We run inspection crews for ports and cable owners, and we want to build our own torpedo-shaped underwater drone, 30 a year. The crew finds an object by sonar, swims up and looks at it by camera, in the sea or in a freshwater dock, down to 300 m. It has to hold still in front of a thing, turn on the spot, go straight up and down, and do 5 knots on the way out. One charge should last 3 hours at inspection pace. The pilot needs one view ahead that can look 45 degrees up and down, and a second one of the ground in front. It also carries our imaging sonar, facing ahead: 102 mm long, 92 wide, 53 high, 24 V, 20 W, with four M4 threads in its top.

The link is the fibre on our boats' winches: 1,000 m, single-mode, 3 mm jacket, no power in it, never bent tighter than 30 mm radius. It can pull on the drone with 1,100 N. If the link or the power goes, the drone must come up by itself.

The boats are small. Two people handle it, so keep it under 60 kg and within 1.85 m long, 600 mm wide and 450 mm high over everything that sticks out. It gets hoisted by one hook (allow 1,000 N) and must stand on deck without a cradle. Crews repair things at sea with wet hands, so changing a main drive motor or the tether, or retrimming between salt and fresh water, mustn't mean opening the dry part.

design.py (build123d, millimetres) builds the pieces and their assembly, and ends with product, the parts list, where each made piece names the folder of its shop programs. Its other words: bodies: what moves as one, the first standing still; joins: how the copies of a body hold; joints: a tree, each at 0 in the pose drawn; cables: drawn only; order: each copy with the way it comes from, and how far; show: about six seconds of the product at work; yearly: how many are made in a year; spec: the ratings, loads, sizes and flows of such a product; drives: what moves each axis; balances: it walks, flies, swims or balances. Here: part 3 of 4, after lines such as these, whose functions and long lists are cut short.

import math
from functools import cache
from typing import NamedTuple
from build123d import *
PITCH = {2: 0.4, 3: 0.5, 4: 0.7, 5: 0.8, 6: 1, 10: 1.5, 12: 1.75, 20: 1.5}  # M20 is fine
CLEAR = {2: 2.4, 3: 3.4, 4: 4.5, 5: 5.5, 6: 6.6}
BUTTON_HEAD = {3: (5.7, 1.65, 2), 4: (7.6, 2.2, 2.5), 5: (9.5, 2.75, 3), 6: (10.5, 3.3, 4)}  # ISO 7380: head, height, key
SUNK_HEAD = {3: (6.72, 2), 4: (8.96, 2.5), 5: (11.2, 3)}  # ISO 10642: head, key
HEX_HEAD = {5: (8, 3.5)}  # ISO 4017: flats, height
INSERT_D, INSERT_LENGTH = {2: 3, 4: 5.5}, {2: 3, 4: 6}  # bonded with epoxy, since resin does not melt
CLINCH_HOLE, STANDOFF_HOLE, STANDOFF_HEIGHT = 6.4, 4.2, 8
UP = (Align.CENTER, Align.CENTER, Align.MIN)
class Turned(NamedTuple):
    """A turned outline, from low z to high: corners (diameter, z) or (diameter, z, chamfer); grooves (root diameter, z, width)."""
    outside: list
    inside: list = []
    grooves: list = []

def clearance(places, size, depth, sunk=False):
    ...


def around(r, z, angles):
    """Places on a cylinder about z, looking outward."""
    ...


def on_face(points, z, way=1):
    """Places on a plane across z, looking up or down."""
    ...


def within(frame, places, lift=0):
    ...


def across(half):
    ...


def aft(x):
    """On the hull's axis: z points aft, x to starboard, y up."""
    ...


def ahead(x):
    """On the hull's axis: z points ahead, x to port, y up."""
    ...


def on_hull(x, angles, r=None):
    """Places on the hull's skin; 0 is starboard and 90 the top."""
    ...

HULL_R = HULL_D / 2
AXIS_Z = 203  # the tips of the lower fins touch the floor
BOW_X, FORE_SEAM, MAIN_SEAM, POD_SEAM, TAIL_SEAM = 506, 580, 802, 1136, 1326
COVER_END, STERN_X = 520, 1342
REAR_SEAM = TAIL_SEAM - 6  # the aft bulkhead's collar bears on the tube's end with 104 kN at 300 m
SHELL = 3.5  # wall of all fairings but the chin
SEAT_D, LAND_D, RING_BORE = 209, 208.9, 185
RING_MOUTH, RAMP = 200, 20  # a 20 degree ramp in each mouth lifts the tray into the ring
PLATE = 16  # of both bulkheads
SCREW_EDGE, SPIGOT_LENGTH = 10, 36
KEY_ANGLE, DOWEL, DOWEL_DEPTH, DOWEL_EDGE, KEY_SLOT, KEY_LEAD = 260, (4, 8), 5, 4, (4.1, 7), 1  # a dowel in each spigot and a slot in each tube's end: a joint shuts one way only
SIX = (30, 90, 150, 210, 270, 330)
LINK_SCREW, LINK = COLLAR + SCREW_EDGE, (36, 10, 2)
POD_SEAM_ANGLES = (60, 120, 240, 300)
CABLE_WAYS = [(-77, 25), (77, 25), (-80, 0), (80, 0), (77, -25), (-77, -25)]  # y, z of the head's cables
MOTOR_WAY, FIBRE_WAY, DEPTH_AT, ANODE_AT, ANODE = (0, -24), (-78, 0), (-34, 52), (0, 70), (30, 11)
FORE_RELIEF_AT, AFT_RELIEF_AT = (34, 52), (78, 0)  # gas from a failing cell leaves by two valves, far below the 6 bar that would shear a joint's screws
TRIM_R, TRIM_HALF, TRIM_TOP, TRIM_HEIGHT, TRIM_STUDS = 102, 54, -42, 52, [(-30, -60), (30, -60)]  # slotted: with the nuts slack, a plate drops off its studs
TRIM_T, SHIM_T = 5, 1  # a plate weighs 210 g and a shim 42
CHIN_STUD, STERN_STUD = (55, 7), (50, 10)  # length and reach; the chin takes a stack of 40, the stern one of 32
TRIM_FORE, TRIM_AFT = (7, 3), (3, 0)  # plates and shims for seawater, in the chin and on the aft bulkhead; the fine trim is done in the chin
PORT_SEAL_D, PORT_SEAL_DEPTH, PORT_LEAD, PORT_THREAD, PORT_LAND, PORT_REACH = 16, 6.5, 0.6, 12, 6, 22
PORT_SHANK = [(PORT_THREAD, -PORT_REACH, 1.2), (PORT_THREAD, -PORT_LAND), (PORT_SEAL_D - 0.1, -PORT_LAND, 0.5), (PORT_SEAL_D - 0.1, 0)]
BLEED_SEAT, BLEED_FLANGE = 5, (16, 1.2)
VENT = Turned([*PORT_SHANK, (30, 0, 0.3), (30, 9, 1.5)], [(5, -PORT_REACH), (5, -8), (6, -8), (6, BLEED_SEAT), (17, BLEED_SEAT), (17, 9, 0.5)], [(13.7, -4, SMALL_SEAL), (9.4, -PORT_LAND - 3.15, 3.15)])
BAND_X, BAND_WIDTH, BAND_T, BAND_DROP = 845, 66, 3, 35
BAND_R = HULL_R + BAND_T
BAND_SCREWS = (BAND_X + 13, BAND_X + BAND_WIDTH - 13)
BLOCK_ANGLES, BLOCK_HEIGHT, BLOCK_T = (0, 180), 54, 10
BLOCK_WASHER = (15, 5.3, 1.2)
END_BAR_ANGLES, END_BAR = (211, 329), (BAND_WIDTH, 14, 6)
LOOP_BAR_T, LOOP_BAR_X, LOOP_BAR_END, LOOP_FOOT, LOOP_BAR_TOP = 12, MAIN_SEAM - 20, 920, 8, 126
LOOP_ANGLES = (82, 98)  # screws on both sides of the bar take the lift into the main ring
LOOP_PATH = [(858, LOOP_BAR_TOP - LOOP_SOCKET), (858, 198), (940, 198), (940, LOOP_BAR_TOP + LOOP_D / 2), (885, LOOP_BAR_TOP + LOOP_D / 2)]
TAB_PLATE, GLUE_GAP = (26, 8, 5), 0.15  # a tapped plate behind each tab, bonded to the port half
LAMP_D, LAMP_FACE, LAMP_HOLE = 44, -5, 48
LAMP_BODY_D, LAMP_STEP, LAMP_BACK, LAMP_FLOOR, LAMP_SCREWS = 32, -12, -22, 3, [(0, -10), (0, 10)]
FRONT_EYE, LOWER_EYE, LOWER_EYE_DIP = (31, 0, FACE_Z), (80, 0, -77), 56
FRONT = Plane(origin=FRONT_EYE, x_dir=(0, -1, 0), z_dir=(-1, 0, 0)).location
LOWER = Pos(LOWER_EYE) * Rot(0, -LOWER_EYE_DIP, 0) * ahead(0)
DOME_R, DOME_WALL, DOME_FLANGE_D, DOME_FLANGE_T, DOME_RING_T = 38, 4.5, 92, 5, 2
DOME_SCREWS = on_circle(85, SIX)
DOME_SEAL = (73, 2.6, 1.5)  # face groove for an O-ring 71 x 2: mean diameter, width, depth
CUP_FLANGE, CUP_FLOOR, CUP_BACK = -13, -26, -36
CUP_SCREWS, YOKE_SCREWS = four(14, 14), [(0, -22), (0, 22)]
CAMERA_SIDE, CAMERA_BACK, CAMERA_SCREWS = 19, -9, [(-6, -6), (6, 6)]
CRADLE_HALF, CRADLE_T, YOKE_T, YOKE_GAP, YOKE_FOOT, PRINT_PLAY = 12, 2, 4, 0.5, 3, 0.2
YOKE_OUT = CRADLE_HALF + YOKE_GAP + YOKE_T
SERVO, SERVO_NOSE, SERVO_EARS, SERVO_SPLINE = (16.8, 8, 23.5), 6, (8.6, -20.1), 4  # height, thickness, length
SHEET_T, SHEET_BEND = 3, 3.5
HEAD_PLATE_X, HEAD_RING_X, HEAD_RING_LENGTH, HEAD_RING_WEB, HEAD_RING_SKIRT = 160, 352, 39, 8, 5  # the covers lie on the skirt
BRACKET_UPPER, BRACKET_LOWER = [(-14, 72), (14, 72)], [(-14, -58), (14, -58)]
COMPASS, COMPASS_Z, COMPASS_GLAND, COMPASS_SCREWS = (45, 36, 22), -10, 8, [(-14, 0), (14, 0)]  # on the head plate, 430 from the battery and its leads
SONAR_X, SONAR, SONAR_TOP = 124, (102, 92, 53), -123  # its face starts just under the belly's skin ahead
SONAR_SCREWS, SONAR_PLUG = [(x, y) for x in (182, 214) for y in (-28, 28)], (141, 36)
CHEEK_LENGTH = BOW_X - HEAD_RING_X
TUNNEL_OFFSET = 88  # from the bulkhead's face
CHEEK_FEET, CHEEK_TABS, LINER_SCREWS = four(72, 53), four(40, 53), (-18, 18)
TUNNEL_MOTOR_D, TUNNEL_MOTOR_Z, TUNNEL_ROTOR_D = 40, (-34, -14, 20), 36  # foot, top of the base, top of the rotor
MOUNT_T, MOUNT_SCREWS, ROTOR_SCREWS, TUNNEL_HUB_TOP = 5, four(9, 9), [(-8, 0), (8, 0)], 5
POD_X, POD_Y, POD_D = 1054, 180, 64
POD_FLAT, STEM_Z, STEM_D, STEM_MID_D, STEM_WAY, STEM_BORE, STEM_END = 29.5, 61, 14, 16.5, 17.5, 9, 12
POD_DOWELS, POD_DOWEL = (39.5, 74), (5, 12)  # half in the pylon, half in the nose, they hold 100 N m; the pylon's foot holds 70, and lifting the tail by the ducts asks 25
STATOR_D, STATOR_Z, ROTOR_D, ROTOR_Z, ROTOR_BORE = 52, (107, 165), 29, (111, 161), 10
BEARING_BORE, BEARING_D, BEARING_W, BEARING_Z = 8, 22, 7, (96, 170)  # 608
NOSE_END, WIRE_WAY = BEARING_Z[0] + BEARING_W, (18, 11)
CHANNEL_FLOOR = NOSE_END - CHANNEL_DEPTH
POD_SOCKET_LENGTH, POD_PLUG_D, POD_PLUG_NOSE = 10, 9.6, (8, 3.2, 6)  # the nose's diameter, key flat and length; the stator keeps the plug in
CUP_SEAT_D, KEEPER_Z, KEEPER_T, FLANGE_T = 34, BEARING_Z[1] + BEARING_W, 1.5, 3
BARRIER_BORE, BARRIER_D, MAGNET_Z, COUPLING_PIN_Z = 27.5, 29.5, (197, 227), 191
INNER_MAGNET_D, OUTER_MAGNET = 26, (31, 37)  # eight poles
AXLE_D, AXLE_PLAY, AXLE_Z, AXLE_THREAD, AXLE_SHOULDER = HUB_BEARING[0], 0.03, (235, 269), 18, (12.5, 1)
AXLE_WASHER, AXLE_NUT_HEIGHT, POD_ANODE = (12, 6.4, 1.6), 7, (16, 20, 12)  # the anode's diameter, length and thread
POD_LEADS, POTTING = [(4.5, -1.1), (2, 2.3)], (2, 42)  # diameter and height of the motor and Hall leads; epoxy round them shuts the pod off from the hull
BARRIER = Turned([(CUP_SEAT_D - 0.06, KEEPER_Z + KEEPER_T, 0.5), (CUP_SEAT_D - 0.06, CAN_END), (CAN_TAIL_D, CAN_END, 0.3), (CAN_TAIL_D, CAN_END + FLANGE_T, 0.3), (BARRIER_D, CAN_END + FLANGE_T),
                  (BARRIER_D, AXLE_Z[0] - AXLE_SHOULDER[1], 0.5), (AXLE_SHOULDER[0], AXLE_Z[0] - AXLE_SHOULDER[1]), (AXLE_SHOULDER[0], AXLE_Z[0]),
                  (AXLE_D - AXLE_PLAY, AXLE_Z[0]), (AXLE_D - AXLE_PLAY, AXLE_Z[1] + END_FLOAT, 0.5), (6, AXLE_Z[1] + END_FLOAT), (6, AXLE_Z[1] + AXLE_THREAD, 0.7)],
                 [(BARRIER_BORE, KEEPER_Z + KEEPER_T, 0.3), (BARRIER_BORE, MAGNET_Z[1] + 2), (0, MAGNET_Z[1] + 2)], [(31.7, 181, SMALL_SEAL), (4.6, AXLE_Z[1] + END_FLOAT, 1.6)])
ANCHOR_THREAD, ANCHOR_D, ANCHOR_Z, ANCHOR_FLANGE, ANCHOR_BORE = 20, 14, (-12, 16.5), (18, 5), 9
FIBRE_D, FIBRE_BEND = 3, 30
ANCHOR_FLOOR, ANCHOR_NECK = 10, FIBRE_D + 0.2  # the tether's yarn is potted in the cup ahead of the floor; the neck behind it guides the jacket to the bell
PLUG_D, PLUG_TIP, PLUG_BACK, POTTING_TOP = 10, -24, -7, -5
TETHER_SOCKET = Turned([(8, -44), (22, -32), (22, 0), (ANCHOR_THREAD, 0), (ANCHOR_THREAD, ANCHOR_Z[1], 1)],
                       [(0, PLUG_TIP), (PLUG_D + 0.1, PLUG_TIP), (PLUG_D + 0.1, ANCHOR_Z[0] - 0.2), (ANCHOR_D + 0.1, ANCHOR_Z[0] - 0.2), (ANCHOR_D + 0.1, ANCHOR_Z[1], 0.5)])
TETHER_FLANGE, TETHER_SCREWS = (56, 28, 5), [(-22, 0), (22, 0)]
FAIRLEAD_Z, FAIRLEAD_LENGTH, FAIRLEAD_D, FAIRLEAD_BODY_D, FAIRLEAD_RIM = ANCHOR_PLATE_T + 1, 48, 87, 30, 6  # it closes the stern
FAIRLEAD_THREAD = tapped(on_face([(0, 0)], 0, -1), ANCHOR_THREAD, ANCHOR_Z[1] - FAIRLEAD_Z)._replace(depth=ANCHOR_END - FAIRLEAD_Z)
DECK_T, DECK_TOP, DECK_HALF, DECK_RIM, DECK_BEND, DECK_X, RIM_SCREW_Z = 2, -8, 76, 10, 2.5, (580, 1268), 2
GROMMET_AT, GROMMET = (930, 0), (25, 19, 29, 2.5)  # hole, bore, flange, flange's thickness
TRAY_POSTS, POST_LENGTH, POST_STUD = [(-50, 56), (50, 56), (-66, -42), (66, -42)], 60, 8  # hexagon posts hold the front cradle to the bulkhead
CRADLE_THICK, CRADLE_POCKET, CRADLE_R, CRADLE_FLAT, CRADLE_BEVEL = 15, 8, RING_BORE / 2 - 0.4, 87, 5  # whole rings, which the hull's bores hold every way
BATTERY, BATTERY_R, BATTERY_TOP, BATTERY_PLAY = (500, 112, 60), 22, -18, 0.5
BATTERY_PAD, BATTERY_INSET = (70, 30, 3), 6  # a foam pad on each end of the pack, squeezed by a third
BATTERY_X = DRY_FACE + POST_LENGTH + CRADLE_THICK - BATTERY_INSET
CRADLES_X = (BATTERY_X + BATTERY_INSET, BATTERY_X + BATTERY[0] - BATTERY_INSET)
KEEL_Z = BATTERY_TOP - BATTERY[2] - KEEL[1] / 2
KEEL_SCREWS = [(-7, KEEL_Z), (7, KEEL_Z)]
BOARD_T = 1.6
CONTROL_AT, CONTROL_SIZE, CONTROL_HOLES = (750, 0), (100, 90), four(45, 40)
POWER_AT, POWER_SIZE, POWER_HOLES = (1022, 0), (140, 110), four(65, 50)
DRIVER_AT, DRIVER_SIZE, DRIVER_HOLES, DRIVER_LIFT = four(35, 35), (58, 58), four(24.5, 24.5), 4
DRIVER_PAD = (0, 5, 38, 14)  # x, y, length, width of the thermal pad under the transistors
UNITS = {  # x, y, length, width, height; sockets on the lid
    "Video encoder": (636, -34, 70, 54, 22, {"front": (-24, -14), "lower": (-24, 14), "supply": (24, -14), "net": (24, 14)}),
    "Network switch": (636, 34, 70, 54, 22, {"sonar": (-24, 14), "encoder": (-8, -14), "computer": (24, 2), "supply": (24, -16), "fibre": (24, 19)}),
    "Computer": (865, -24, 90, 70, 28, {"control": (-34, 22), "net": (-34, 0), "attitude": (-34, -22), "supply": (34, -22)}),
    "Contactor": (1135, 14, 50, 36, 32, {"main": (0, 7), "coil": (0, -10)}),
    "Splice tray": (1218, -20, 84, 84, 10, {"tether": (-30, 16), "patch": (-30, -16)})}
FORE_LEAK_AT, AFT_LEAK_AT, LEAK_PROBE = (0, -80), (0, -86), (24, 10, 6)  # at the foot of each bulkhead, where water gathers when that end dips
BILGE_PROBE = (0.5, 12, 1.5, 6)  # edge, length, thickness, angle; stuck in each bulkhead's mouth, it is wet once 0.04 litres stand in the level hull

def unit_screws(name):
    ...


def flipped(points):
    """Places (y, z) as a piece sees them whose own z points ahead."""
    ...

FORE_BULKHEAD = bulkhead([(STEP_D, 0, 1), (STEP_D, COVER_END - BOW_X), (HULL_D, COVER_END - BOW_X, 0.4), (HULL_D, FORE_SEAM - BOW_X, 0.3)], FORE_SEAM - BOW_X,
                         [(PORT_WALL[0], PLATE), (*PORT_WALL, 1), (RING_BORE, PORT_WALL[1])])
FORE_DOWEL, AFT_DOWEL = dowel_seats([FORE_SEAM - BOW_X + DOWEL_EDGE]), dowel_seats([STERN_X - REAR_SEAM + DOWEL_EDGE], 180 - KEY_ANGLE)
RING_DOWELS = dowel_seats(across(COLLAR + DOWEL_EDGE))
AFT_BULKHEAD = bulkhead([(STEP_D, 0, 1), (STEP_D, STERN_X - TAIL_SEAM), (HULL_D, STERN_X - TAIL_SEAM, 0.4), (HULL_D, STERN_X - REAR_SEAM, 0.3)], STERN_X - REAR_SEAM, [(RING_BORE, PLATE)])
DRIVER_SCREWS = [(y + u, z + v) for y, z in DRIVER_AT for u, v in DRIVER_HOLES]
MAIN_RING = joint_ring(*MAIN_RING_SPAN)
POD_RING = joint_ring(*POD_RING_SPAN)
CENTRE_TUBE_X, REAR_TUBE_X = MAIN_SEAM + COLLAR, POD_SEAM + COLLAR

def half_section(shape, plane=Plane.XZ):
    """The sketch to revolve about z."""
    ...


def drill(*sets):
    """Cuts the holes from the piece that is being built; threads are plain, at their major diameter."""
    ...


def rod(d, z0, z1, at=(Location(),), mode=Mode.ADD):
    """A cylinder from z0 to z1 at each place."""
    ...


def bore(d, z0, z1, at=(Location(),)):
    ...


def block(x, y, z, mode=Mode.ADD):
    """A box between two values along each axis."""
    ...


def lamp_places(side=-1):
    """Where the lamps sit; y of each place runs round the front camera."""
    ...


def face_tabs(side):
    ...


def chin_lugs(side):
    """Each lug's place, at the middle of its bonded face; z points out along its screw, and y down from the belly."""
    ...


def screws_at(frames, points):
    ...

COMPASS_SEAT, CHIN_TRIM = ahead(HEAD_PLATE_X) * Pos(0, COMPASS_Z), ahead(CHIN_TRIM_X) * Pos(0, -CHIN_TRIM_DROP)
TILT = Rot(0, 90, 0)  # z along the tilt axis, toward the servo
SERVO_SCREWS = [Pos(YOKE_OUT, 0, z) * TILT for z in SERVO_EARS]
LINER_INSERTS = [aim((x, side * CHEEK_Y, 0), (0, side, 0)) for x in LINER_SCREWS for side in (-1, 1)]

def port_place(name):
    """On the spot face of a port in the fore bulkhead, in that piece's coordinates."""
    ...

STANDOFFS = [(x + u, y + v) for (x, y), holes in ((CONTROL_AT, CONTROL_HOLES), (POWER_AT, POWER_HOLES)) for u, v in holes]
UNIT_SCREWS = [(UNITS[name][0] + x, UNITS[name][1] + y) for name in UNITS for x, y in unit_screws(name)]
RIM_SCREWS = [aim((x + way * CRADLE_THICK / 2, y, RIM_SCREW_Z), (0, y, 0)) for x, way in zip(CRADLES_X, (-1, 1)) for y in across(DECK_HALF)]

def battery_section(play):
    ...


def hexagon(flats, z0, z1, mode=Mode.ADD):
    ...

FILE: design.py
@cache
def make_button_screw(size, length):
    head, height, key = BUTTON_HEAD[size]
    crown = max(0.22 * head, 0.65 * key)
    with BuildPart() as screw:
        with BuildSketch(Plane.XZ):
            with BuildLine():
                Polyline((crown, height), (0, height), (0, -length), (0.38 * size, -length), (size / 2, 0.12 * size - length), (size / 2, 0), (head / 2, 0), (head / 2, 0.15 * height))
                RadiusArc((crown, height), (head / 2, 0.15 * height), 0.65 * head)
            make_face()
        revolve(axis=Axis.Z)
        hexagon(key, 0.4 * height, height, Mode.SUBTRACT)
    return screw.part


@cache
def make_sunk_screw(size, length):
    head, key = SUNK_HEAD[size]
    with BuildPart() as screw:
        revolve(half_section(Turned([(size, -length, 0.1 * size), (size, (size - head) / 2), (head, 0)])), Axis.Z)
        hexagon(key, -0.4 * size, 0, Mode.SUBTRACT)
    return screw.part


@cache
def make_hex_screw(size, length):
    flats, height = HEX_HEAD[size]
    with BuildPart() as screw:
        revolve(half_section(Turned([(size, -length, 0.12 * size), (size, 0)])), Axis.Z)
        hexagon(flats, 0, height)
    return screw.part


@cache
def make_sleeve(outside, inside, z0, z1):
    """Inserts, spacers, washers, pins, magnet rings and motor rings."""
    with BuildPart() as sleeve:
        rod(outside, z0, z1)
        if inside:
            bore(inside, z0, z1)
    return sleeve.part


@cache
def make_bearing_ring(inside, outside, width, outer):
    land, recess = 0.32 * (outside - inside), 0.3
    with BuildPart() as ring:
        rod(outside if outer else inside + land, 0, width)
        bore(inside + land + 0.1 if outer else inside, 0, width)
        if outer:
            bore(outside - land, 0, recess, [Location(), Pos(0, 0, width - recess)])
        with Locations((0, 0, width / 2)):
            Torus((inside + 0.78 * land) / 2, 0.17 * land + 0.03 * outer, mode=Mode.SUBTRACT if outer else Mode.ADD)
    return ring.part


@cache
def make_nut(size, flats, height):
    with BuildPart() as nut:
        hexagon(flats, 0, height)
        bore(size, 0, height)
    return nut.part


@cache
def make_clinch_nut():
    with BuildPart() as nut:
        revolve(half_section(Turned([(CLINCH_HOLE, -0.9), (CLINCH_HOLE, 0), (8.7, 0), (8.7, 2)], [(5, -0.9), (5, 2)])), Axis.Z)
    return nut.part


@cache
def make_o_ring(inside, cord):
    with BuildPart() as ring:
        Torus((inside + cord) / 2, cord / 2)
    return ring.part


def plug_nose():
    d, flat, _ = POD_PLUG_NOSE
    with BuildSketch() as nose:
        Circle(d / 2)
        with Locations((flat, 0)):
            Rectangle(d, d, align=(Align.MIN, Align.CENTER), mode=Mode.SUBTRACT)
    return nose.sketch


@cache
def make_pod_socket():
    """z = 0 is the face on which its plug stops."""
    with BuildPart() as insert:
        revolve(half_section(Turned([(WIRE_WAY[1] - 0.06, -POD_SOCKET_LENGTH, 0.5), (WIRE_WAY[1] - 0.06, 0)])), Axis.Z)
        extrude(plug_nose(), -POD_PLUG_NOSE[2] - 0.5, mode=Mode.SUBTRACT)
    return insert.part


@cache
def make_pod_plug():
    with BuildPart() as plug:
        revolve(half_section(Turned([(POD_PLUG_D, 0), (POD_PLUG_D, STATOR_Z[0] - CHANNEL_FLOOR - 0.5, 0.5)])), Axis.Z)
        extrude(plug_nose(), -POD_PLUG_NOSE[2])
    return plug.part


@cache
def make_pod_anode():
    d, length, thread = POD_ANODE
    with BuildPart() as anode:
        rod(d, 0, length)
        fillet(anode.edges().sort_by(Axis.Z)[-1], d / 3)
        bore(6, 0, thread)
    return anode.part


@cache
def make_stem_potting():
    with BuildPart() as potting:
        rod(STEM_BORE - 0.04, *POTTING)
        for d, shift in POD_LEADS:
            bore(d, *POTTING, [Pos(0, shift)])
    return potting.part


@cache
def make_bleed_screw():
    flange, thickness = BLEED_FLANGE
    with BuildPart() as screw:
        add(make_button_screw(6, 10))
        rod(flange, 0, thickness)
    return screw.part


@cache
def make_tray_post():
    with BuildPart() as post:
        hexagon(8, 0, POST_LENGTH)
        revolve(half_section(Turned([(5, -POST_STUD, 0.6), (5, 0)])), Axis.Z)
        bore(5, POST_LENGTH - 14, POST_LENGTH)
    return post.part


@cache
def make_pin(d, z0, z1):
    """Dowels and studs."""
    with BuildPart() as pin:
        revolve(half_section(Turned([(d, z0, 0.1 * d), (d, z1, 0.1 * d)])), Axis.Z)
    return pin.part


@cache
def make_tether_socket():
    length, width, thickness = TETHER_FLANGE
    with BuildPart() as socket:
        with BuildSketch():
            SlotOverall(length, width)
            Circle(ANCHOR_THREAD / 2, mode=Mode.SUBTRACT)
            with Locations(*TETHER_SCREWS):
                Circle(2, mode=Mode.SUBTRACT)
        extrude(amount=-thickness)
        revolve(half_section(TETHER_SOCKET), Axis.Z)
    return socket.part


@cache
def make_tether_plug():
    with BuildPart() as plug:
        revolve(half_section(Turned([(PLUG_D, PLUG_TIP + 0.2, 1), (PLUG_D, ANCHOR_Z[0]), (ANCHOR_BORE - 0.06, ANCHOR_Z[0]), (ANCHOR_BORE - 0.06, PLUG_BACK, 0.5)])), Axis.Z)
    return plug.part


@cache
def make_tether_potting():
    """It grips the tether's splayed yarn, and bears on the floor of the anchor's cup."""
    with BuildPart() as potting:
        rod(ANCHOR_BORE - 0.04, POTTING_TOP, ANCHOR_FLOOR)
        bore(FIBRE_D, POTTING_TOP, ANCHOR_FLOOR)
    return potting.part


@cache
def make_relief_valve():
    with BuildPart() as valve:
        revolve(half_section(Turned([(10, -10, 0.8), (10, 0), (14, 0), (14, 18, 1)])), Axis.Z)
        hexagon(16, 0, 7)
        bore(6, -10, 4)
        bore(4, -7, 7, around(0, 12, (0, 90)))
    return valve.part


@cache
def make_attitude_sensor():
    length, width, height = COMPASS
    with BuildPart() as sensor:
        with BuildSketch():
            RectangleRounded(length, width, 5)
        extrude(amount=height)
        chamfer(sensor.edges().group_by(Axis.Z)[-1], 1)
        rod(10, 0, COMPASS_GLAND, around(length / 2, height / 2, [0]))
        bore(3, 0, 7, screws_at([Location()], COMPASS_SCREWS))
    return sensor.part


def ramp_r(depth):
    """The radius of a mouth, so far inside it."""
    return (RING_MOUTH - (RING_MOUTH - RING_BORE) * depth / RAMP) / 2


@cache
def make_bilge_probe():
    """z = 0 is the end of the bulkhead's spigot."""
    edge, length, thickness, angle = BILGE_PROBE
    with BuildPart() as probe:
        with BuildSketch(Plane.XZ.rotated((0, 0, 270 - angle / 2))):
            Polygon(*[(ramp_r(depth) - lift, -depth) for depth, lift in ((edge + length, 0), (edge, 0), (edge, thickness), (edge + length, thickness))], align=None)
        revolve(axis=Axis.Z, revolution_arc=angle)
    return probe.part


@cache
def make_inner_magnet():
    with BuildPart() as magnet:
        rod(12, KEEPER_Z, MAGNET_Z[0])
        rod(INNER_MAGNET_D, *MAGNET_Z)
        bore(BEARING_BORE, KEEPER_Z, MAGNET_Z[1])
        bore(3, -7, 7, around(0, COUPLING_PIN_Z, [0]))
    return magnet.part


PENETRATOR_BOOT = 22


@cache
def make_penetrator(cable):
    with BuildPart() as penetrator:
        revolve(half_section(Turned([(10, -10, 0.8), (10, 0), (14, 0), (14, 14), (9, PENETRATOR_BOOT)])), Axis.Z)
        hexagon(16, 0, 7)
        bore(cable + 0.4, -10, PENETRATOR_BOOT)
    return penetrator.part


@cache
def make_port_unit(head, height, recess):
    """Transponder, key switch or charging socket: a head on a sealed M12 shank."""
    with BuildPart() as unit:
        revolve(half_section(Turned([*PORT_SHANK, (head, 0), (head, height, 1)])), Axis.Z)
        if recess:
            bore(recess, height - 1.5, height)
    return unit.part


@cache
def make_depth_sensor():
    with BuildPart() as sensor:
        revolve(half_section(Turned([(10, -10, 0.8), (10, 0), (14, 0), (14, 11, 1)], [(0, 8), (4, 8), (4, 11)])), Axis.Z)
        hexagon(16, 0, 7)
    return sensor.part


@cache
def make_grommet():
    hole, inside, flange, lip = GROMMET
    with BuildPart() as grommet:
        revolve(half_section(Turned([(flange, -lip, 1), (flange, DECK_T + lip, 1)], [(inside, -lip, 1), (inside, DECK_T + lip, 1)], [(hole, 0, DECK_T)])), Axis.Z)
    return grommet.part


@cache
def make_dome():
    with BuildPart() as dome:
        with BuildSketch(Plane.XZ):
            Circle(DOME_R)
            Circle(DOME_R - DOME_WALL, mode=Mode.SUBTRACT)
            Rectangle(DOME_R, DOME_R, align=Align.MIN, mode=Mode.INTERSECT)
            with Locations((DOME_R - DOME_WALL, 0)):
                Rectangle(DOME_FLANGE_D / 2 - DOME_R + DOME_WALL, DOME_FLANGE_T, align=(Align.MIN, Align.MAX))
        revolve(axis=Axis.Z)
        drill(clearance(on_face(DOME_SCREWS, 0), 3, DOME_FLANGE_T))
    return dome.part


@cache
def make_camera():
    with BuildPart() as camera:
        block(across(CAMERA_SIDE / 2), across(CAMERA_SIDE / 2), (CAMERA_BACK, 7))
        revolve(half_section(Turned([(12, 7), (12, 11), (16, 11), (16, 20, 0.5)], [(0, 18), (8, 18), (13, 20)])), Axis.Z)
        bore(2, CAMERA_BACK, CAMERA_BACK + 5, screws_at([Location()], CAMERA_SCREWS))
    return camera.part


SERVO_TOP = CRADLE_HALF + 2


@cache
def make_servo_case():
    height, thickness, length = SERVO
    with BuildPart() as case:
        block((SERVO_TOP, SERVO_TOP + height), across(thickness / 2), (SERVO_NOSE - length, SERVO_NOSE))
        block((YOKE_OUT, YOKE_OUT + 1), across(thickness / 2), (SERVO_EARS[1] - 2.4, SERVO_EARS[0] + 2.4))
        bore(2.2, 0, 1, SERVO_SCREWS)
        bore(SERVO_SPLINE + 0.1, SERVO_TOP, SERVO_TOP + 4, [TILT])
    return case.part


@cache
def make_servo_output():
    with BuildPart() as output:
        with BuildSketch(Plane.YZ.offset(CAMERA_SIDE / 2 + 0.2)):
            Circle(SERVO_SPLINE / 2)
            Rectangle(SERVO_SPLINE - 1, 2 * SERVO_SPLINE, mode=Mode.INTERSECT)
        extrude(amount=3)
        rod(SERVO_SPLINE, CRADLE_HALF, SERVO_TOP + 4, [TILT])
    return output.part


LENS_D = 38


@cache
def make_lamp_body():
    with BuildPart() as lamp:
        revolve(half_section(Turned([(LAMP_BODY_D, LAMP_BACK, 0.5), (LAMP_BODY_D, LAMP_STEP + 1), (LAMP_D, LAMP_STEP + 1), (LAMP_D, LAMP_FACE, 1)],
                                    [(0, LAMP_FACE - 8), (10, LAMP_FACE - 8), (LENS_D - 6, LAMP_FACE - 2), (LENS_D, LAMP_FACE - 2), (LENS_D, LAMP_FACE)])), Axis.Z)
        bore(3, LAMP_BACK, LAMP_BACK + 7, screws_at([Location()], LAMP_SCREWS))
    return lamp.part


@cache
def make_lamp_lens():
    with BuildPart() as lens:
        with BuildSketch(Plane.XZ):
            with BuildLine():
                Polyline((0, LAMP_FACE + 8), (0, LAMP_FACE - 2), (LENS_D / 2, LAMP_FACE - 2), (LENS_D / 2, LAMP_FACE))
                TangentArc((0, LAMP_FACE + 8), (LENS_D / 2, LAMP_FACE), tangent=(1, 0))
            make_face()
        revolve(axis=Axis.Z)
    return lens.part


@cache
def make_sonar():
    length, width, height = SONAR
    with BuildPart() as sonar:
        with BuildSketch(Plane.XY.offset(SONAR_TOP)):
            with Locations((SONAR_X, 0)):
                RectangleRounded(length, width, 7, align=(Align.MIN, Align.CENTER))
        extrude(amount=-height)
        fillet(sonar.edges().group_by(Axis.Z)[0], 5)
        rod(12, SONAR_TOP, SONAR_TOP + 14, [Pos(*SONAR_PLUG)])
        bore(4, SONAR_TOP - 9, SONAR_TOP, screws_at([Location()], SONAR_SCREWS))
    return sonar.part


@cache
def make_tunnel_stator():
    foot, base, top = TUNNEL_MOTOR_Z
    with BuildPart() as stator:
        revolve(half_section(Turned([(TUNNEL_MOTOR_D, foot, 1), (TUNNEL_MOTOR_D, base, 1), (28, base), (28, top - 5)], [(0, foot + 8), (6.1, foot + 8), (6.1, top - 5)])), Axis.Z)
        bore(3, foot, foot + 7, screws_at([Location()], MOUNT_SCREWS))
    return stator.part


@cache
def make_tunnel_rotor():
    foot, base, top = TUNNEL_MOTOR_Z
    with BuildPart() as rotor:
        rod(TUNNEL_ROTOR_D, base + 0.5, top)
        bore(29, base, top - 4.8)
        rod(6, foot + 8.2, top)
        bore(3, top - 4, top, screws_at([Location()], ROTOR_SCREWS))
    return rotor.part


@cache
def make_battery():
    with BuildPart() as battery:
        extrude(battery_section(0), BATTERY[0])
    return battery.part


SOCKET = (12, 9, 4)


@cache
def make_unit(name):
    """A boxed unit on the deck, with its keyed sockets."""
    _, _, length, width, height, sockets = UNITS[name]
    with BuildPart() as unit:
        with BuildSketch():
            RectangleRounded(length, width, 3)
        extrude(amount=height)
        chamfer(unit.edges().group_by(Axis.Z)[-1], 1)
        with Locations(*[(x, y, height) for x, y in sockets.values()]):
            Box(*SOCKET, align=UP)
        bore(3, 0, 6, screws_at([Location()], unit_screws(name)))
    return unit.part


@cache
def make_leak_probe():
    with BuildPart() as probe:
        Box(*LEAK_PROBE, align=UP)
        bore(CLEAR[3], 0, LEAK_PROBE[2])
    return probe.part


@cache
def make_battery_pad():
    with BuildPart() as pad:
        Box(*BATTERY_PAD, align=UP)
    return pad.part


@cache
def make_thermal_pad():
    """As squeezed between board and bulkhead."""
    with BuildPart() as pad:
        Box(*DRIVER_PAD[2:], DRIVER_LIFT, align=UP)
    return pad.part


# ---------------------------------------------------------------- the pieces, and where their copies go
AXIS = Pos(0, 0, AXIS_Z)
AFT, AHEAD, UPWARD, DOWNWARD = (1, 0, 0), (-1, 0, 0), (0, 0, 1), (0, 0, -1)
ALUMINIUM, SHEET, STAINLESS, ACETAL = "aluminium 6061-T6", "aluminium 5052-H32", "stainless steel 316", "acetal (POM)"
YELLOW, BLACK, DARK, STEEL = "#d9dc14 paint", "black plastic", "#1b1d20 paint", "stainless steel"


def made(material, finish, **more):
    return {"material": material, "finish": finish, **more}


def bought(name, finish, grams, material=None, threads=()):
    return {"bought": name, "finish": finish, "grams": grams, **({"material": material} if material else {}), **({"threads": list(threads)} if threads else {})}


def standard(name, material=STAINLESS, finish=STEEL):
    return {"bought": name, "material": material, "finish": finish}


def thread(male, size, z0, z1, at=(0, 0)):
    return {"male": male, "d": size, "pitch": PITCH[size], "from": [*at, z0], "to": [*at, z1]}


def sockets(size, points, z0, z1):
    return [thread(False, size, z0, z1, at) for at in points]


PORT_STUD, GLAND_STUD = [thread(True, PORT_THREAD, -PORT_LAND - 1, -PORT_REACH)], [thread(True, 10, 0, -10)]
VENT_THREAD = [list((port_place("vent") * Pos(0, 0, -z)).position) for z in (PORT_SEAL_DEPTH, PORT_REACH)]
SIDE_MOTOR = "frameless brushless motor 52 x 58 with Hall sensors, 48 V 450 W, 1.4 Nm at 3000 rpm"
TUNNEL_MOTOR = "flooded brushless thruster motor 40 x 54 on water-lubricated bushes, 48 V 180 W, 0.5 Nm at 3000 rpm"
COUPLING = "magnet coupling 26 / 31 x 30, 8 neodymium poles on steel rings, the wet ring potted in epoxy, 4 Nm"
HUB_BEARING_NAME = "open full-ceramic ball bearing 6900, 10 x 22 x 6, with PEEK cage, runs in seawater"
SERVO_NAME = "digital servo 8 mm with 200:1 metal gearbox and position sensor, 5 V 3 W, 0.28 Nm"
LAMP_NAME = "subsea LED lamp 24 V 15 W, 1500 lm, with thermal cut-back, 300 m"
PIECES = {
    "Port head fairing": made("ABS", YELLOW), "Starboard head fairing": made("ABS", YELLOW), "Chin pod": made("ABS", YELLOW), "Tab plate": made(STAINLESS, STEEL), "Chin lug": made(STAINLESS, STEEL), "Lamp cup": made("ABS", YELLOW),
    "Upper cover": made("resin", YELLOW), "Lower cover": made("resin", YELLOW), "Tail shell": made("resin", YELLOW), "Fin": made("ABS", YELLOW),
    "Head ring": made(ALUMINIUM, "aluminium"), "Head rod": made(ALUMINIUM, "aluminium"), "Head plate": made(SHEET, DARK), "Camera bracket": made(SHEET, DARK), "Spacer": made(ALUMINIUM, "aluminium"),
    # Closed-cell PVC buoyancy foam of 250 kg/m3, which works at 300 m and crushes at 500
    **{name: made("foam", "#d8cfae plastic") for name in ("Head foam", "Ring foam", "Crown foam", "Tail foam", "Stern foam", "Tip foam", "Side foam")},
    "Camera cup": made(ALUMINIUM, DARK), "Dome ring": made(SHEET, DARK), "Tilt yoke": made("resin", BLACK), "Camera cradle": made("resin", BLACK), "Camera post": made("resin", BLACK),
    "Tunnel cheek": made(SHEET, "aluminium"), "Tunnel liner": made("resin", BLACK), "Fore propeller": made("resin", BLACK), "Aft propeller": made("resin", BLACK),
    "Fore bulkhead": made(ALUMINIUM, YELLOW, threads=[{"male": False, "d": PORT_THREAD, "pitch": PITCH[PORT_THREAD], "from": VENT_THREAD[0], "to": VENT_THREAD[1]}]),
    "Aft bulkhead": made(ALUMINIUM, YELLOW), "Fore tube": made(ALUMINIUM, YELLOW), "Centre tube": made(ALUMINIUM, YELLOW), "Rear tube": made(ALUMINIUM, YELLOW),
    "Main ring": made(ALUMINIUM, DARK), "Pod ring": made(ALUMINIUM, YELLOW), "Vent plug": made(ACETAL, BLACK, threads=[thread(True, PORT_THREAD, VENT.grooves[1][1], -PORT_REACH)]),
    "Seam link": made(STAINLESS, STEEL), "Trim plate": made(STAINLESS, STEEL), "Trim shim": made(STAINLESS, STEEL),
    "Band": made(STAINLESS, STEEL), "Band block": made(ACETAL, BLACK), "Band end bar": made(ACETAL, BLACK), "Loop bar": made(STAINLESS, STEEL), "Lifting loop": made(STAINLESS, STEEL),
    "Pod nose": made(ALUMINIUM, DARK), "Motor can": made(ALUMINIUM, DARK), "Motor shaft": made(STAINLESS, STEEL), "Bearing keeper": made(STAINLESS, STEEL),
    "Barrier cup": made("titanium grade 2", "titanium", threads=[thread(True, 6, sum(BARRIER.grooves[1][1:]), AXLE_Z[1] + AXLE_THREAD)]),
    "Cable stem": made(STAINLESS, STEEL), "Pylon": made(ALUMINIUM, DARK), "Duct carrier": made(ALUMINIUM, DARK), "Duct": made("ABS", DARK), "Spike": made(ALUMINIUM, DARK),
    "Port propeller": made("resin", DARK), "Starboard propeller": made("resin", DARK), "Anchor plate": made(SHEET, "aluminium"),
    "Tether anchor": made(STAINLESS, STEEL), "Tether fairlead": made(ACETAL, "#d9dc14 plastic", threads=[thread(False, ANCHOR_THREAD, 0, FAIRLEAD_THREAD.tap_depth)]),
    "Deck": made(SHEET, "aluminium"), "Battery cradle": made(ACETAL, "white plastic"), "Keel bar": made(STAINLESS, STEEL),
    "Control board": made("FR4", "green plastic"), "Power board": made("FR4", "green plastic"), "Driver board": made("FR4", "green plastic")}
for piece, entry in PIECES.items():
    entry["folder"] = piece.lower().replace(" ", "_")
PIECES |= {
    "Stator": bought(SIDE_MOTOR, "copper", 480), "Rotor": bought(SIDE_MOTOR, STEEL, 210),
    "Inner magnet": bought(COUPLING, "nickel", 105, "steel"), "Outer magnet": bought(COUPLING, DARK, 70, "neodymium magnet"),
    "Bearing inner ring": {"bought": "BEARING 608"}, "Bearing outer ring": {"bought": "BEARING 608"},
    "Tilt bearing inner ring": {"bought": "BEARING 683"}, "Tilt bearing outer ring": {"bought": "BEARING 683"},
    "Hub bearing inner ring": bought(HUB_BEARING_NAME, "white plastic", 2.5, "zirconia ceramic"), "Hub bearing outer ring": bought(HUB_BEARING_NAME, "white plastic", 4.5, "zirconia ceramic"),
    "Axle washer": standard("ISO7089 M6"), "Axle nut": standard("ISO7040 M6"), "Pod dowel": standard("ISO2338 {}x{}".format(*POD_DOWEL)),
    "Pod socket": bought("keyed socket insert 11 x 10 with three 13 A and five signal contacts", BLACK, 2, "PBT-GF30"),
    "Pod plug": bought("keyed right-angle plug with three 13 A and five signal contacts", BLACK, 2, "PBT-GF30"),
    "Pod anode": bought("zinc cap anode M6, 16 x 20", "zinc", 24, "zinc", [thread(False, 6, 0, POD_ANODE[2])]),
    "Stem potting": bought("epoxy potting compound", BLACK, 2, "resin"),
    "Block washer": bought("large washer 5.3 x 15 x 1.2, ISO 7093", STEEL, 1.5, STAINLESS), "Dowel": standard("ISO2338 {}x{}".format(*DOWEL)),
    "Chin stud": standard(f"ROD M5x{CHIN_STUD[0]}"), "Stern stud": standard(f"ROD M5x{STERN_STUD[0]}"), "Trim washer": standard("ISO7089 M5"), "Trim nut": standard("ISO7040 M5"),
    "Tray post": bought(f"hexagon spacer M5 x {POST_LENGTH}, male and female", STEEL, 26, STAINLESS, [thread(True, 5, 0, -POST_STUD), thread(False, 5, POST_LENGTH, POST_LENGTH - 14)]),
    "Tether socket": bought("subsea single-mode optical socket with flange, M20 x 1.5 nose and pigtail, 300 m", STEEL, 70, "titanium grade 2",
                            [thread(True, ANCHOR_THREAD, FAIRLEAD_Z - 0.5, ANCHOR_Z[1]), *sockets(4, TETHER_SCREWS, 0, -TETHER_FLANGE[2])]),
    "Tether plug": bought("keyed subsea single-mode optical plug with O-ring, 300 m", STEEL, 6, "titanium grade 2"), "Tether potting": bought("epoxy potting compound for the tether's yarn", BLACK, 2, "resin"),
    "Relief valve": bought("self-acting pressure relief valve M10 with O-ring, bore 6, opens outward at 0.3 bar, 300 m", "aluminium", 9, ALUMINIUM, GLAND_STUD),
    "Attitude sensor": bought("attitude and heading reference unit in a 300 m housing, RS-422, 5 V 0.5 W", "#d9731a paint", 65, threads=sockets(3, COMPASS_SCREWS, 0, 7)),
    "Coupling pin": bought("slotted spring pin ISO 8752 3 x 12", STEEL, 0.4, "stainless spring steel 301"), "Tilt pin": standard("ISO2338 3x8"),
    "Tunnel stator": bought(TUNNEL_MOTOR, DARK, 130, threads=sockets(3, MOUNT_SCREWS, TUNNEL_MOTOR_Z[0], TUNNEL_MOTOR_Z[0] + 7)),
    "Tunnel rotor": bought(TUNNEL_MOTOR, DARK, 85, threads=sockets(3, ROTOR_SCREWS, TUNNEL_MOTOR_Z[2], TUNNEL_MOTOR_Z[2] - 4)),
    "Servo case": bought(SERVO_NAME, "aluminium", 8), "Servo output": bought(SERVO_NAME, STEEL, 1),
    "Camera": bought("HD camera module 19 x 19 with M12 lens, 12 V 1.5 W", BLACK, 14, threads=sockets(2, CAMERA_SCREWS, CAMERA_BACK, CAMERA_BACK + 5)),
    "Dome": bought("acrylic dome port 76 mm with flange, 300 m", "clear", 61, "acrylic"),
    "Lamp": bought(LAMP_NAME, DARK, 55, threads=sockets(3, LAMP_SCREWS, LAMP_BACK, LAMP_BACK + 7)) | {"inside": "chrome"}, "Lamp lens": bought(LAMP_NAME, "clear", 15, "glass"),
    "Sonar": bought("multibeam imaging sonar 750 kHz / 1.2 MHz with Ethernet, 24 V 20 W, 300 m", BLACK, 780, threads=sockets(4, SONAR_SCREWS, SONAR_TOP, SONAR_TOP - 9)),
    "Transponder": bought("acoustic positioning transponder with sealed M12 shank, 24 V 5 W", BLACK, 150, threads=PORT_STUD),
    "Key switch": bought("bistable reed switch with sealed M12 shank, set and reset by a hand magnet, 100 V 0.5 A", STEEL, 45, STAINLESS, PORT_STUD),
    "Depth sensor": bought("pressure and temperature sensor 50 bar, M10 with O-ring, 5 V", STEEL, 20, STAINLESS, GLAND_STUD),
    "Charging socket": bought("subsea charging socket with blanking cap and sealed M12 shank, 60 V 10 A", STEEL, 45, STAINLESS, PORT_STUD),
    "Bleed screw": bought("button-head sealing screw M6 x 10 with an O-ring under its 16 mm flange", STEEL, 4.5, STAINLESS, [thread(True, 6, 0, -10)]),
    "Penetrator": bought("cable penetrator M10 for a 5 mm cable, with O-ring, gland seal and strain relief, 300 m", "#b4241c paint", 12, ALUMINIUM, GLAND_STUD),
    "Fibre penetrator": bought("cable penetrator M10 for a 3 mm cable, with O-ring, gland seal and strain relief, 300 m", "#b4241c paint", 12, ALUMINIUM, GLAND_STUD),
    "Anode": bought("zinc anode 30 x 11", "zinc", 53, "zinc"),
    "Battery": bought("lithium-ion battery pack 13S6P 21700, 48 V 30 Ah, with protection board that stops charge and discharge at a short circuit, over 60 A and by its own thermistor", "#2456a8 plastic", 6100),
    "Battery pad": bought("self-adhesive EPDM foam pad 70 x 30 x 3", "black rubber", 1, "foam"), "Grommet": bought("open grommet 19 for a 25 mm hole in 2 mm sheet", "black rubber", 3, "rubber EPDM"),
    "Leak probe": bought("leak probe, 3.3 V", "white plastic", 3), "Bilge probe": bought("self-adhesive leak probe 12 x 10, 3.3 V", "white plastic", 0.3),
    "Thermal pad": bought("self-adhesive thermal gap pad 38 x 14 x 4.5", "#9fb7c9 plastic", 6, "silicone"), "Board spacer": bought("self-adhesive spacer 6 x 3.2 x 4", "aluminium", 0.2, ALUMINIUM),
    "Standoff": standard(f"STANDOFF M3x{STANDOFF_HEIGHT}"), "Clinch nut": standard("CLINCH M5"),
    **{f"Insert M{size}": bought(f"knurled bond-in threaded bush M{size}, {d} x {INSERT_LENGTH[size]}", STEEL, grams, STAINLESS, [thread(False, size, 0, -INSERT_LENGTH[size])])
       for (size, d), grams in zip(INSERT_D.items(), (0.1, 0.6))},
    **{name: standard(f"ORING {size}", "rubber NBR", "black rubber") for name, size in
       {"Hull seal": "203x3.5", "Dome seal": "71x2", "Nose seal": "50x2", "Cup seal": "31x1.5", "Stem seal": "11.5x1.5", "Vent seal": "13.5x1.5"}.items()},
    **{name: bought(title, finish, grams, threads=sockets(3, unit_screws(name), 0, 6)) for name, title, finish, grams in (
        ("Video encoder", "two-channel HD video encoder with fused camera supply, 12 V 6 W", "aluminium", 110),
        ("Network switch", "Ethernet switch with single-mode fibre port and fused 24 V passive PoE, 24 V 4 W", "aluminium", 120),
        ("Computer", "fanless embedded computer with a fused 5 V RS-422 port, 12 V 10 W", DARK, 240),
        ("Contactor", "DC contactor 60 V 50 A, coil 12 V 2 W", BLACK, 140),
        ("Splice tray", "fibre splice tray with two adapters", "white plastic", 45))}}

PLACES, JOINS = {}, []
BODIES = {name: [] for name in ("frame", "port shaft", "starboard shaft", "fore rotor", "aft rotor", "camera")}


def copies(name, places, body=None):
    """Sets copies of a piece at places about the hull's axis, and gives their names."""
    known = PLACES.setdefault(name, [])
    names = [f"{name}-{len(known) + k + 1}" for k in range(len(places))]
    known += [AXIS * place for place in places]
    if body:
        BODIES[body] += names
    return names


def copy(name, place=Location(), body=None):
    return copies(name, [place], body)[0]


def way_of(place, way=UPWARD):
    return [round(v, 5) + 0.0 for v in (place * Pos(way)).position - place.position]


def put(names, way=None, travel=60):
    names = [names] if isinstance(names, str) else names
    return [{"put": names, **({"from": list(way), "travel": travel} if way else {})}]


def group(name, steps, way, travel):
    return [{"group": name, "steps": steps}, *put("@" + name, way, travel)]


def along_axes(name, places, travel, body=None, join=None):
    """Steps that bring each copy in along its own z; those that come the same way share a step."""
    steps = {}
    for one, place in zip(copies(name, places, body), places):
        steps.setdefault(tuple(way_of(place)), []).append(one)
        if join:
            JOINS.append([one, *join])
    return [step for way, names in steps.items() for step in put(names, way, travel)]

def screws(head, size, length, places, body=None):
    """Screws in the hull, its anodes and the pods are set with zinc-loaded paste on bare threads and seats, which bonds these pieces to the anodes; the others with a thread-locker that does not craze plastics."""
    name = f"{head} screw M{size}x{length}"
    PIECES[name] = standard({"Cap": "ISO4762", "Button": "ISO7380", "Countersunk": "ISO10642", "Hex": "ISO4017"}[head] + f" M{size}x{length}")
    return along_axes(name, places, length + 4, body)


def inserts(size, places, host):
    return along_axes(f"Insert M{size}", places, 10, join=(host, "glue"))


def seals(name, frame, grooves):
    return [{"put": copies(name, [frame * Pos(0, 0, z + width / 2) for _, z, width in grooves]), "in_place": "opened"}]  # O-rings are greased and stretched over their spigot


FLIP = Rot(180, 0, 0)
BOW, STERN = aft(BOW_X), ahead(STERN_X)
UNDER_DECK = DECK_TOP - DECK_T
BOARD_Z = UNDER_DECK + STANDOFF_HEIGHT
DRIVERS = [STERN * Pos(x, y, PLATE + DRIVER_LIFT) for x, y in DRIVER_AT]  # fore tunnel, aft tunnel, port, starboard
PODS = {name: Rot(turn, 0, 0) * Pos(0, POD_Y, 0) * aft(POD_X) for name, turn in (("port", 180), ("starboard", 0))}


def deck_steps():
    deck = copy("Deck")
    steps = put(deck)
    standoffs = copies("Standoff", on_face(STANDOFFS, UNDER_DECK))
    JOINS.extend([one, deck, "press"] for one in standoffs)
    steps += put(standoffs, DOWNWARD, 15) + along_axes("Clinch nut", [place * Pos(0, 0, -DECK_T) * FLIP for place in RIM_SCREWS], 10, join=(deck, "press"))
    steps += put(copies("Grommet", on_face([GROMMET_AT], UNDER_DECK)), UPWARD, 15)
    steps += put([copy(name, Pos(x, y, DECK_TOP)) for name, (x, y, *_) in UNITS.items()], UPWARD)
    steps += screws("Button", 3, 6, on_face(UNIT_SCREWS, UNDER_DECK, -1))
    steps += put([copy("Control board", Pos(*CONTROL_AT, BOARD_Z)), copy("Power board", Pos(*POWER_AT, BOARD_Z))], UPWARD)
    return steps + screws("Button", 3, 6, on_face(STANDOFFS, BOARD_Z + BOARD_T))


def tray_steps():
    """The deck slides into the front cradle's window, and the rear cradle over the deck's other end."""
    cradles = [aft(CRADLES_X[0]), ahead(CRADLES_X[1])]
    steps = put(copy("Keel bar", Pos(0, 0, KEEL_Z) * aft(CRADLES_X[0]))) + put(copy("Battery", aft(BATTERY_X)), UPWARD)
    for cradle, travel, then in zip(cradles, (20, 200), (group("deck", deck_steps(), AFT, 30), [])):
        steps += along_axes("Battery pad", within(cradle, on_face([(0, BATTERY_TOP - BATTERY[2] / 2)], -BATTERY_INSET, -1)), 15, join=("Battery-1", "glue"))
        steps += put(copy("Battery cradle", cradle), way_of(cradle, DOWNWARD), travel)
        steps += screws("Cap", 5, 25, within(cradle, on_face(KEEL_SCREWS, -CRADLE_THICK, -1))) + then
    return steps + screws("Button", 5, 16, within(Location(), RIM_SCREWS, CRADLE_FLAT - DECK_HALF))


def trim_steps(face, plates, shims, stud, length, reach):
    """A stack on two studs, on the side of the face that its z points away from."""
    out, height = way_of(face, DOWNWARD), 0
    steps = along_axes(stud, within(face, on_face(TRIM_STUDS, reach - length, -1)), 20)
    for name, thickness in [("Trim shim", SHIM_T)] * shims + [("Trim plate", TRIM_T)] * plates:
        height += thickness
        steps += put(copy(name, face * Pos(0, 0, -height)), out, length)
    seats = within(face, on_face(TRIM_STUDS, -height, -1))
    return steps + along_axes("Trim washer", seats, length) + along_axes("Trim nut", within(Location(), seats, 1), length)


def dowel_steps(frame, seats, host):
    return along_axes("Dowel", within(frame, seats.places, -DOWEL_DEPTH), 12, join=(host, "press"))


def bulkhead_steps(host, face, shape, relief, leak, seats):
    """What both bulkheads carry: anode, relief valve, two leak probes, dowel and seals.
    With the upper cover or the tail off, a spanner reaches the anode's screw from above; backed out by 9, it stands 10 clear of the tunnel and lifts out with the anode."""
    steps = put(copy("Anode", face * on_face([ANODE_AT], 0, -1)[0]), way_of(face, DOWNWARD)) + screws("Hex", 5, 20, within(face, on_face([ANODE_AT], -ANODE[1], -1)))
    steps += along_axes("Relief valve", within(face, on_face([relief], 0, -1)), 20)
    steps += along_axes("Leak probe", within(face, on_face([leak], PLATE)), 110) + screws("Cap", 3, 12, within(face, on_face([leak], PLATE + LEAK_PROBE[2])))
    steps += along_axes("Bilge probe", [face * Pos(0, 0, shape.outside[-1][1])], 20, join=(host, "glue"))
    return steps + dowel_steps(face, seats, host) + seals("Hull seal", face, shape.grooves)


def ring_steps(name, seam, shape, travel):
    ring = copy(name, aft(seam))
    return group(name.lower(), put(ring) + dowel_steps(aft(seam), RING_DOWELS, ring) + seals("Hull seal", aft(seam), shape.grooves), AFT, travel)


def bow_steps():
    bow = copy("Fore bulkhead", BOW)
    steps = put(bow)
    steps += along_axes("Penetrator", within(BOW, on_face([*CABLE_WAYS, MOTOR_WAY], 0, -1)), 20)
    steps += along_axes("Depth sensor", within(BOW, on_face([DEPTH_AT], 0, -1)), 20)
    for name, port in (("Transponder", "transponder"), ("Key switch", "key"), ("Charging socket", "charge")):
        steps += along_axes(name, [BOW * port_place(port)], 30)
    vent = BOW * port_place("vent")
    steps += group("vent", put(copy("Vent plug", vent)) + seals("Vent seal", vent, VENT.grooves[:1]), way_of(vent), 30)
    steps += along_axes("Bleed screw", [vent * Pos(0, 0, BLEED_SEAT)], 20)
    return steps + bulkhead_steps(bow, BOW, FORE_BULKHEAD, FORE_RELIEF_AT, FORE_LEAK_AT, FORE_DOWEL) + along_axes("Tray post", within(BOW, on_face(TRAY_POSTS, PLATE)), 110)


def stern_steps():
    """The stern shuts the hull last, once its drivers are plugged to the tray and the pods."""
    stern = copy("Aft bulkhead", STERN)
    steps = put(stern)
    for name, way in (("Penetrator", MOTOR_WAY), ("Fibre penetrator", FIBRE_WAY)):
        steps += along_axes(name, within(STERN, on_face(flipped([way]), 0, -1)), 20)
    steps += bulkhead_steps(stern, STERN, AFT_BULKHEAD, *flipped([AFT_RELIEF_AT]), AFT_LEAK_AT, AFT_DOWEL) + trim_steps(STERN, *TRIM_AFT, "Stern stud", *STERN_STUD)
    steps += along_axes("Thermal pad", [board * Pos(*DRIVER_PAD[:2], -DRIVER_LIFT) for board in DRIVERS], 60, join=(stern, "glue"))
    steps += along_axes("Board spacer", within(STERN, on_face(DRIVER_SCREWS, PLATE)), 60, join=(stern, "glue"))
    steps += put(copies("Driver board", DRIVERS), AHEAD)
    steps += screws("Button", 3, 10, within(STERN, on_face(DRIVER_SCREWS, PLATE + DRIVER_LIFT + BOARD_T)))
    steps += tunnel_steps("aft", Pos(STERN_X, 0, 0)) + anchor_steps()
    return group("stern", steps, AFT, 60) + screws("Countersunk", 5, 12, on_hull(REAR_SEAM - SCREW_EDGE, SIX))


def band_steps():
    band, bar = copy("Band", aft(BAND_X)), copy("Loop bar", Pos(LOOP_BAR_X, LOOP_BAR_T / 2, 0) * Rot(90, 0, 0))
    loop = copy("Lifting loop", Pos(LOOP_PATH[0][0], 0, LOOP_PATH[0][1]))
    JOINS.extend([[bar, band, "weld"], [loop, bar, "weld"]])  # TIG fillets
    steps = group("band", put(band) + put(bar, UPWARD) + put(loop, UPWARD), AFT, 520)
    seats = lambda angles, height: [place for x in BAND_SCREWS for place in on_hull(x, angles, BAND_R + height)]
    for name, angles in (("Band block", BLOCK_ANGLES), ("Band end bar", END_BAR_ANGLES)):
        steps += along_axes(name, on_hull(BAND_X + BAND_WIDTH / 2, angles, BAND_R), 30)
    steps += along_axes("Block washer", seats(BLOCK_ANGLES, BLOCK_T), 10) + screws("Button", 5, 25, seats(BLOCK_ANGLES, BLOCK_T + BLOCK_WASHER[2]))
    return steps + screws("Button", 5, 20, seats(END_BAR_ANGLES, END_BAR[2])) + screws("Button", 5, 14, seats(LOOP_ANGLES, 0))


def hull_steps():
    """The head's leads are plugged to the tray before the tubes slide over it."""
    steps, seats = group("tray", tray_steps(), AFT, 60), within(aft(CRADLES_X[0]), on_face(TRAY_POSTS, 0))
    for seat, (y, _) in zip(seats, TRAY_POSTS):
        steps += [{"put": step["put"], "path": [[50, 0, 0], [0, y, 0]]} for step in screws("Cap", 5, 25, [seat])]
    steps += put(copy("Fore tube", aft(FORE_SEAM)), AFT, 720) + screws("Countersunk", 5, 12, on_hull(FORE_SEAM + SCREW_EDGE, SIX))
    steps += ring_steps("Main ring", MAIN_SEAM, MAIN_RING, 540) + put(copy("Centre tube", aft(CENTRE_TUBE_X)), AFT, 500) + band_steps()
    linked = [angle for angle in SIX if angle != 90]
    steps += along_axes("Seam link", on_hull(MAIN_SEAM, linked), 20)
    steps += screws("Button", 4, 12, [place for x in (-LINK_SCREW, LINK_SCREW) for place in on_hull(MAIN_SEAM + x, linked, HULL_R + LINK[2])])
    steps += screws("Cap", 4, 20, [place for x in (-LINK_SCREW, LINK_SCREW) for place in on_hull(MAIN_SEAM + x, [90], HULL_R + LOOP_FOOT)])
    steps += ring_steps("Pod ring", POD_SEAM, POD_RING, 240) + put(copy("Rear tube", aft(REAR_TUBE_X)), AFT, 160)
    return steps + screws("Countersunk", 5, 12, on_hull(POD_SEAM - LINK_SCREW, POD_SEAM_ANGLES) + on_hull(POD_SEAM + LINK_SCREW, POD_SEAM_ANGLES))


def tunnel_steps(end, face):
    """face: on the bulkhead's outer face, with x pointing away from it."""
    steps, body = [], f"{end} rotor"
    for k, side in enumerate((face, face * FLIP)):
        cheek = copy("Tunnel cheek", side)
        nuts = along_axes("Clinch nut", within(side * ahead(CHEEK_LENGTH - SHEET_T), on_face(flipped(CHEEK_TABS[1:3]), 0)), 10, join=(cheek, "press"))
        steps += group(f"{end} cheek {k + 1}", put(cheek) + nuts, way_of(face, AFT), 40)
    steps += screws("Cap", 5, 12, within(face * aft(0), on_face(CHEEK_FEET, SHEET_T)))
    at = face * Pos(TUNNEL_OFFSET, 0, 0) * Rot(0, 0, 180)
    liner = copy("Tunnel liner", at)
    unit = put(liner) + inserts(4, within(at, LINER_INSERTS), liner)
    unit += put([copy("Tunnel stator", at), copy("Tunnel rotor", at, body)], UPWARD, 160)
    unit += screws("Cap", 3, 10, within(at, on_face(MOUNT_SCREWS, TUNNEL_MOTOR_Z[0] - MOUNT_T, -1)))
    unit += put(copy(f"{end.title()} propeller", at, body), UPWARD, 140)
    unit += screws("Cap", 3, 8, within(at, on_face(ROTOR_SCREWS, TUNNEL_MOTOR_Z[2] + TUNNEL_HUB_TOP)), body)
    return steps + group(f"{end} tunnel", unit, UPWARD, 240) + screws("Button", 4, 8, within(at, LINER_INSERTS, SHEET_T))


def camera_screws(eye, body=None):
    return screws("Cap", 2, 6, within(eye, on_face(CAMERA_SCREWS, CAMERA_BACK - CRADLE_T, -1)), body)


def tilt_steps():
    out, side = way_of(FRONT), way_of(FRONT, AFT)
    far_side = [-v for v in side]
    yoke, cradle = copy("Tilt yoke", FRONT), copy("Camera cradle", FRONT, "camera")
    bearing = FRONT * TILT * Pos(0, 0, -YOKE_OUT)
    outer, inner = copy("Tilt bearing outer ring", bearing), copy("Tilt bearing inner ring", bearing, "camera")
    pin, output = copy("Tilt pin", FRONT * TILT * Pos(0, 0, -CAMERA_SIDE / 2 - 8.2), "camera"), copy("Servo output", FRONT, "camera")
    JOINS.extend([[outer, yoke, "glue"], [pin, cradle, "glue"], [inner, pin, "press"]])
    steps = put(yoke) + inserts(2, within(FRONT, SERVO_SCREWS), yoke)
    steps += group("cradle", put(cradle) + put(copy("Camera", FRONT, "camera"), out, 30) + camera_screws(FRONT, "camera"), out, 40)
    steps += group("pivot", put([outer, inner]) + put(pin, side, 15), far_side, 15) + put([copy("Servo case", FRONT), output], side, 15)
    return steps + screws("Cap", 2, 4, within(FRONT, SERVO_SCREWS, 1))


def post_steps():
    return put(copy("Camera post", LOWER)) + put(copy("Camera", LOWER), way_of(LOWER), 20) + camera_screws(LOWER)


def housing_steps(name, eye, inside):
    out = way_of(eye)
    steps = put(copy("Camera cup", eye)) + along_axes("Penetrator", [eye * Pos(0, 0, CUP_BACK) * FLIP], 20)
    steps += group(name, inside, out, 40) + screws("Cap", 3, 8, within(eye, on_face(YOKE_SCREWS, CUP_FLOOR + YOKE_FOOT)))
    steps += put(copy("Dome seal", eye * Pos(0, 0, -DOME_FLANGE_T - DOME_SEAL[2] / 2)), out, 40)
    steps += put(copy("Dome", eye), out, 40) + put(copy("Dome ring", eye), out, 50)
    steps += screws("Cap", 3, 12, within(eye, on_face(DOME_SCREWS, DOME_RING_T)))
    return group(f"{name} housing", steps, out, 40) + screws("Cap", 4, 8, within(eye, on_face(CUP_SCREWS, CUP_BACK - SHEET_T, -1)))


def sensor_steps():
    bracket, front_x = copy("Camera bracket"), FRONT_EYE[0] - CUP_BACK
    steps = put(bracket)
    steps += along_axes("Clinch nut", within(ahead(front_x), on_face(BRACKET_UPPER, 0)) + within(ahead(HEAD_PLATE_X - SHEET_T), on_face(BRACKET_LOWER, 0)), 6, join=(bracket, "press"))
    steps += housing_steps("lower camera", LOWER, post_steps()) + housing_steps("front camera", FRONT, tilt_steps())
    head = copy("Head plate")
    plate = put(head) + along_axes("Clinch nut", within(CHIN_TRIM, on_face(TRIM_STUDS, SHEET_T)), 10, join=(head, "press")) + trim_steps(CHIN_TRIM, *TRIM_FORE, "Chin stud", *CHIN_STUD)
    plate += put(copy("Sonar"), DOWNWARD, 30) + screws("Cap", 4, 10, on_face(SONAR_SCREWS, SONAR_TOP + SHEET_T))
    plate += put(copy("Attitude sensor", COMPASS_SEAT), AHEAD, 20) + screws("Cap", 3, 8, within(COMPASS_SEAT, on_face(COMPASS_SCREWS, -SHEET_T, -1)))
    plate += along_axes("Crown foam", [ahead(HEAD_PLATE_X)], 20, join=(head, "glue"))
    steps += put(copies("Spacer", within(aft(front_x + SHEET_T), on_face(BRACKET_UPPER, 0))), AFT, 20) + group("head plate", plate, AFT, 60)
    back = aft(HEAD_PLATE_X + SHEET_T)
    return steps + screws("Cap", 5, 100, within(back, on_face(BRACKET_UPPER, 0))) + screws("Cap", 5, 10, within(back, on_face(BRACKET_LOWER, 0)))


def fairing_steps(name, side):
    half, lamps = copy(name), lamp_places(side)
    lugs, plates = copies("Chin lug", chin_lugs(side)), copies("Tab plate", within(Location(), face_tabs(side), -SHELL - GLUE_GAP - TAB_PLATE[2]) * (side < 0))
    JOINS.extend([piece, half, "glue"] for piece in lugs + plates)
    steps = put(half) + put(lugs, DOWNWARD, 30) + put(plates, AFT, 20) * (side < 0) + along_axes("Lamp cup", lamps, 40, join=(half, "glue"))
    for lamp in lamps:
        steps += put([copy("Lamp", lamp), copy("Lamp lens", lamp)], way_of(lamp), 40)
    steps += screws("Cap", 3, 8, [place for lamp in lamps for place in within(lamp, on_face(LAMP_SCREWS, LAMP_BACK - LAMP_FLOOR, -1))])
    return group(name.lower(), steps, (0, side, 0), 160)
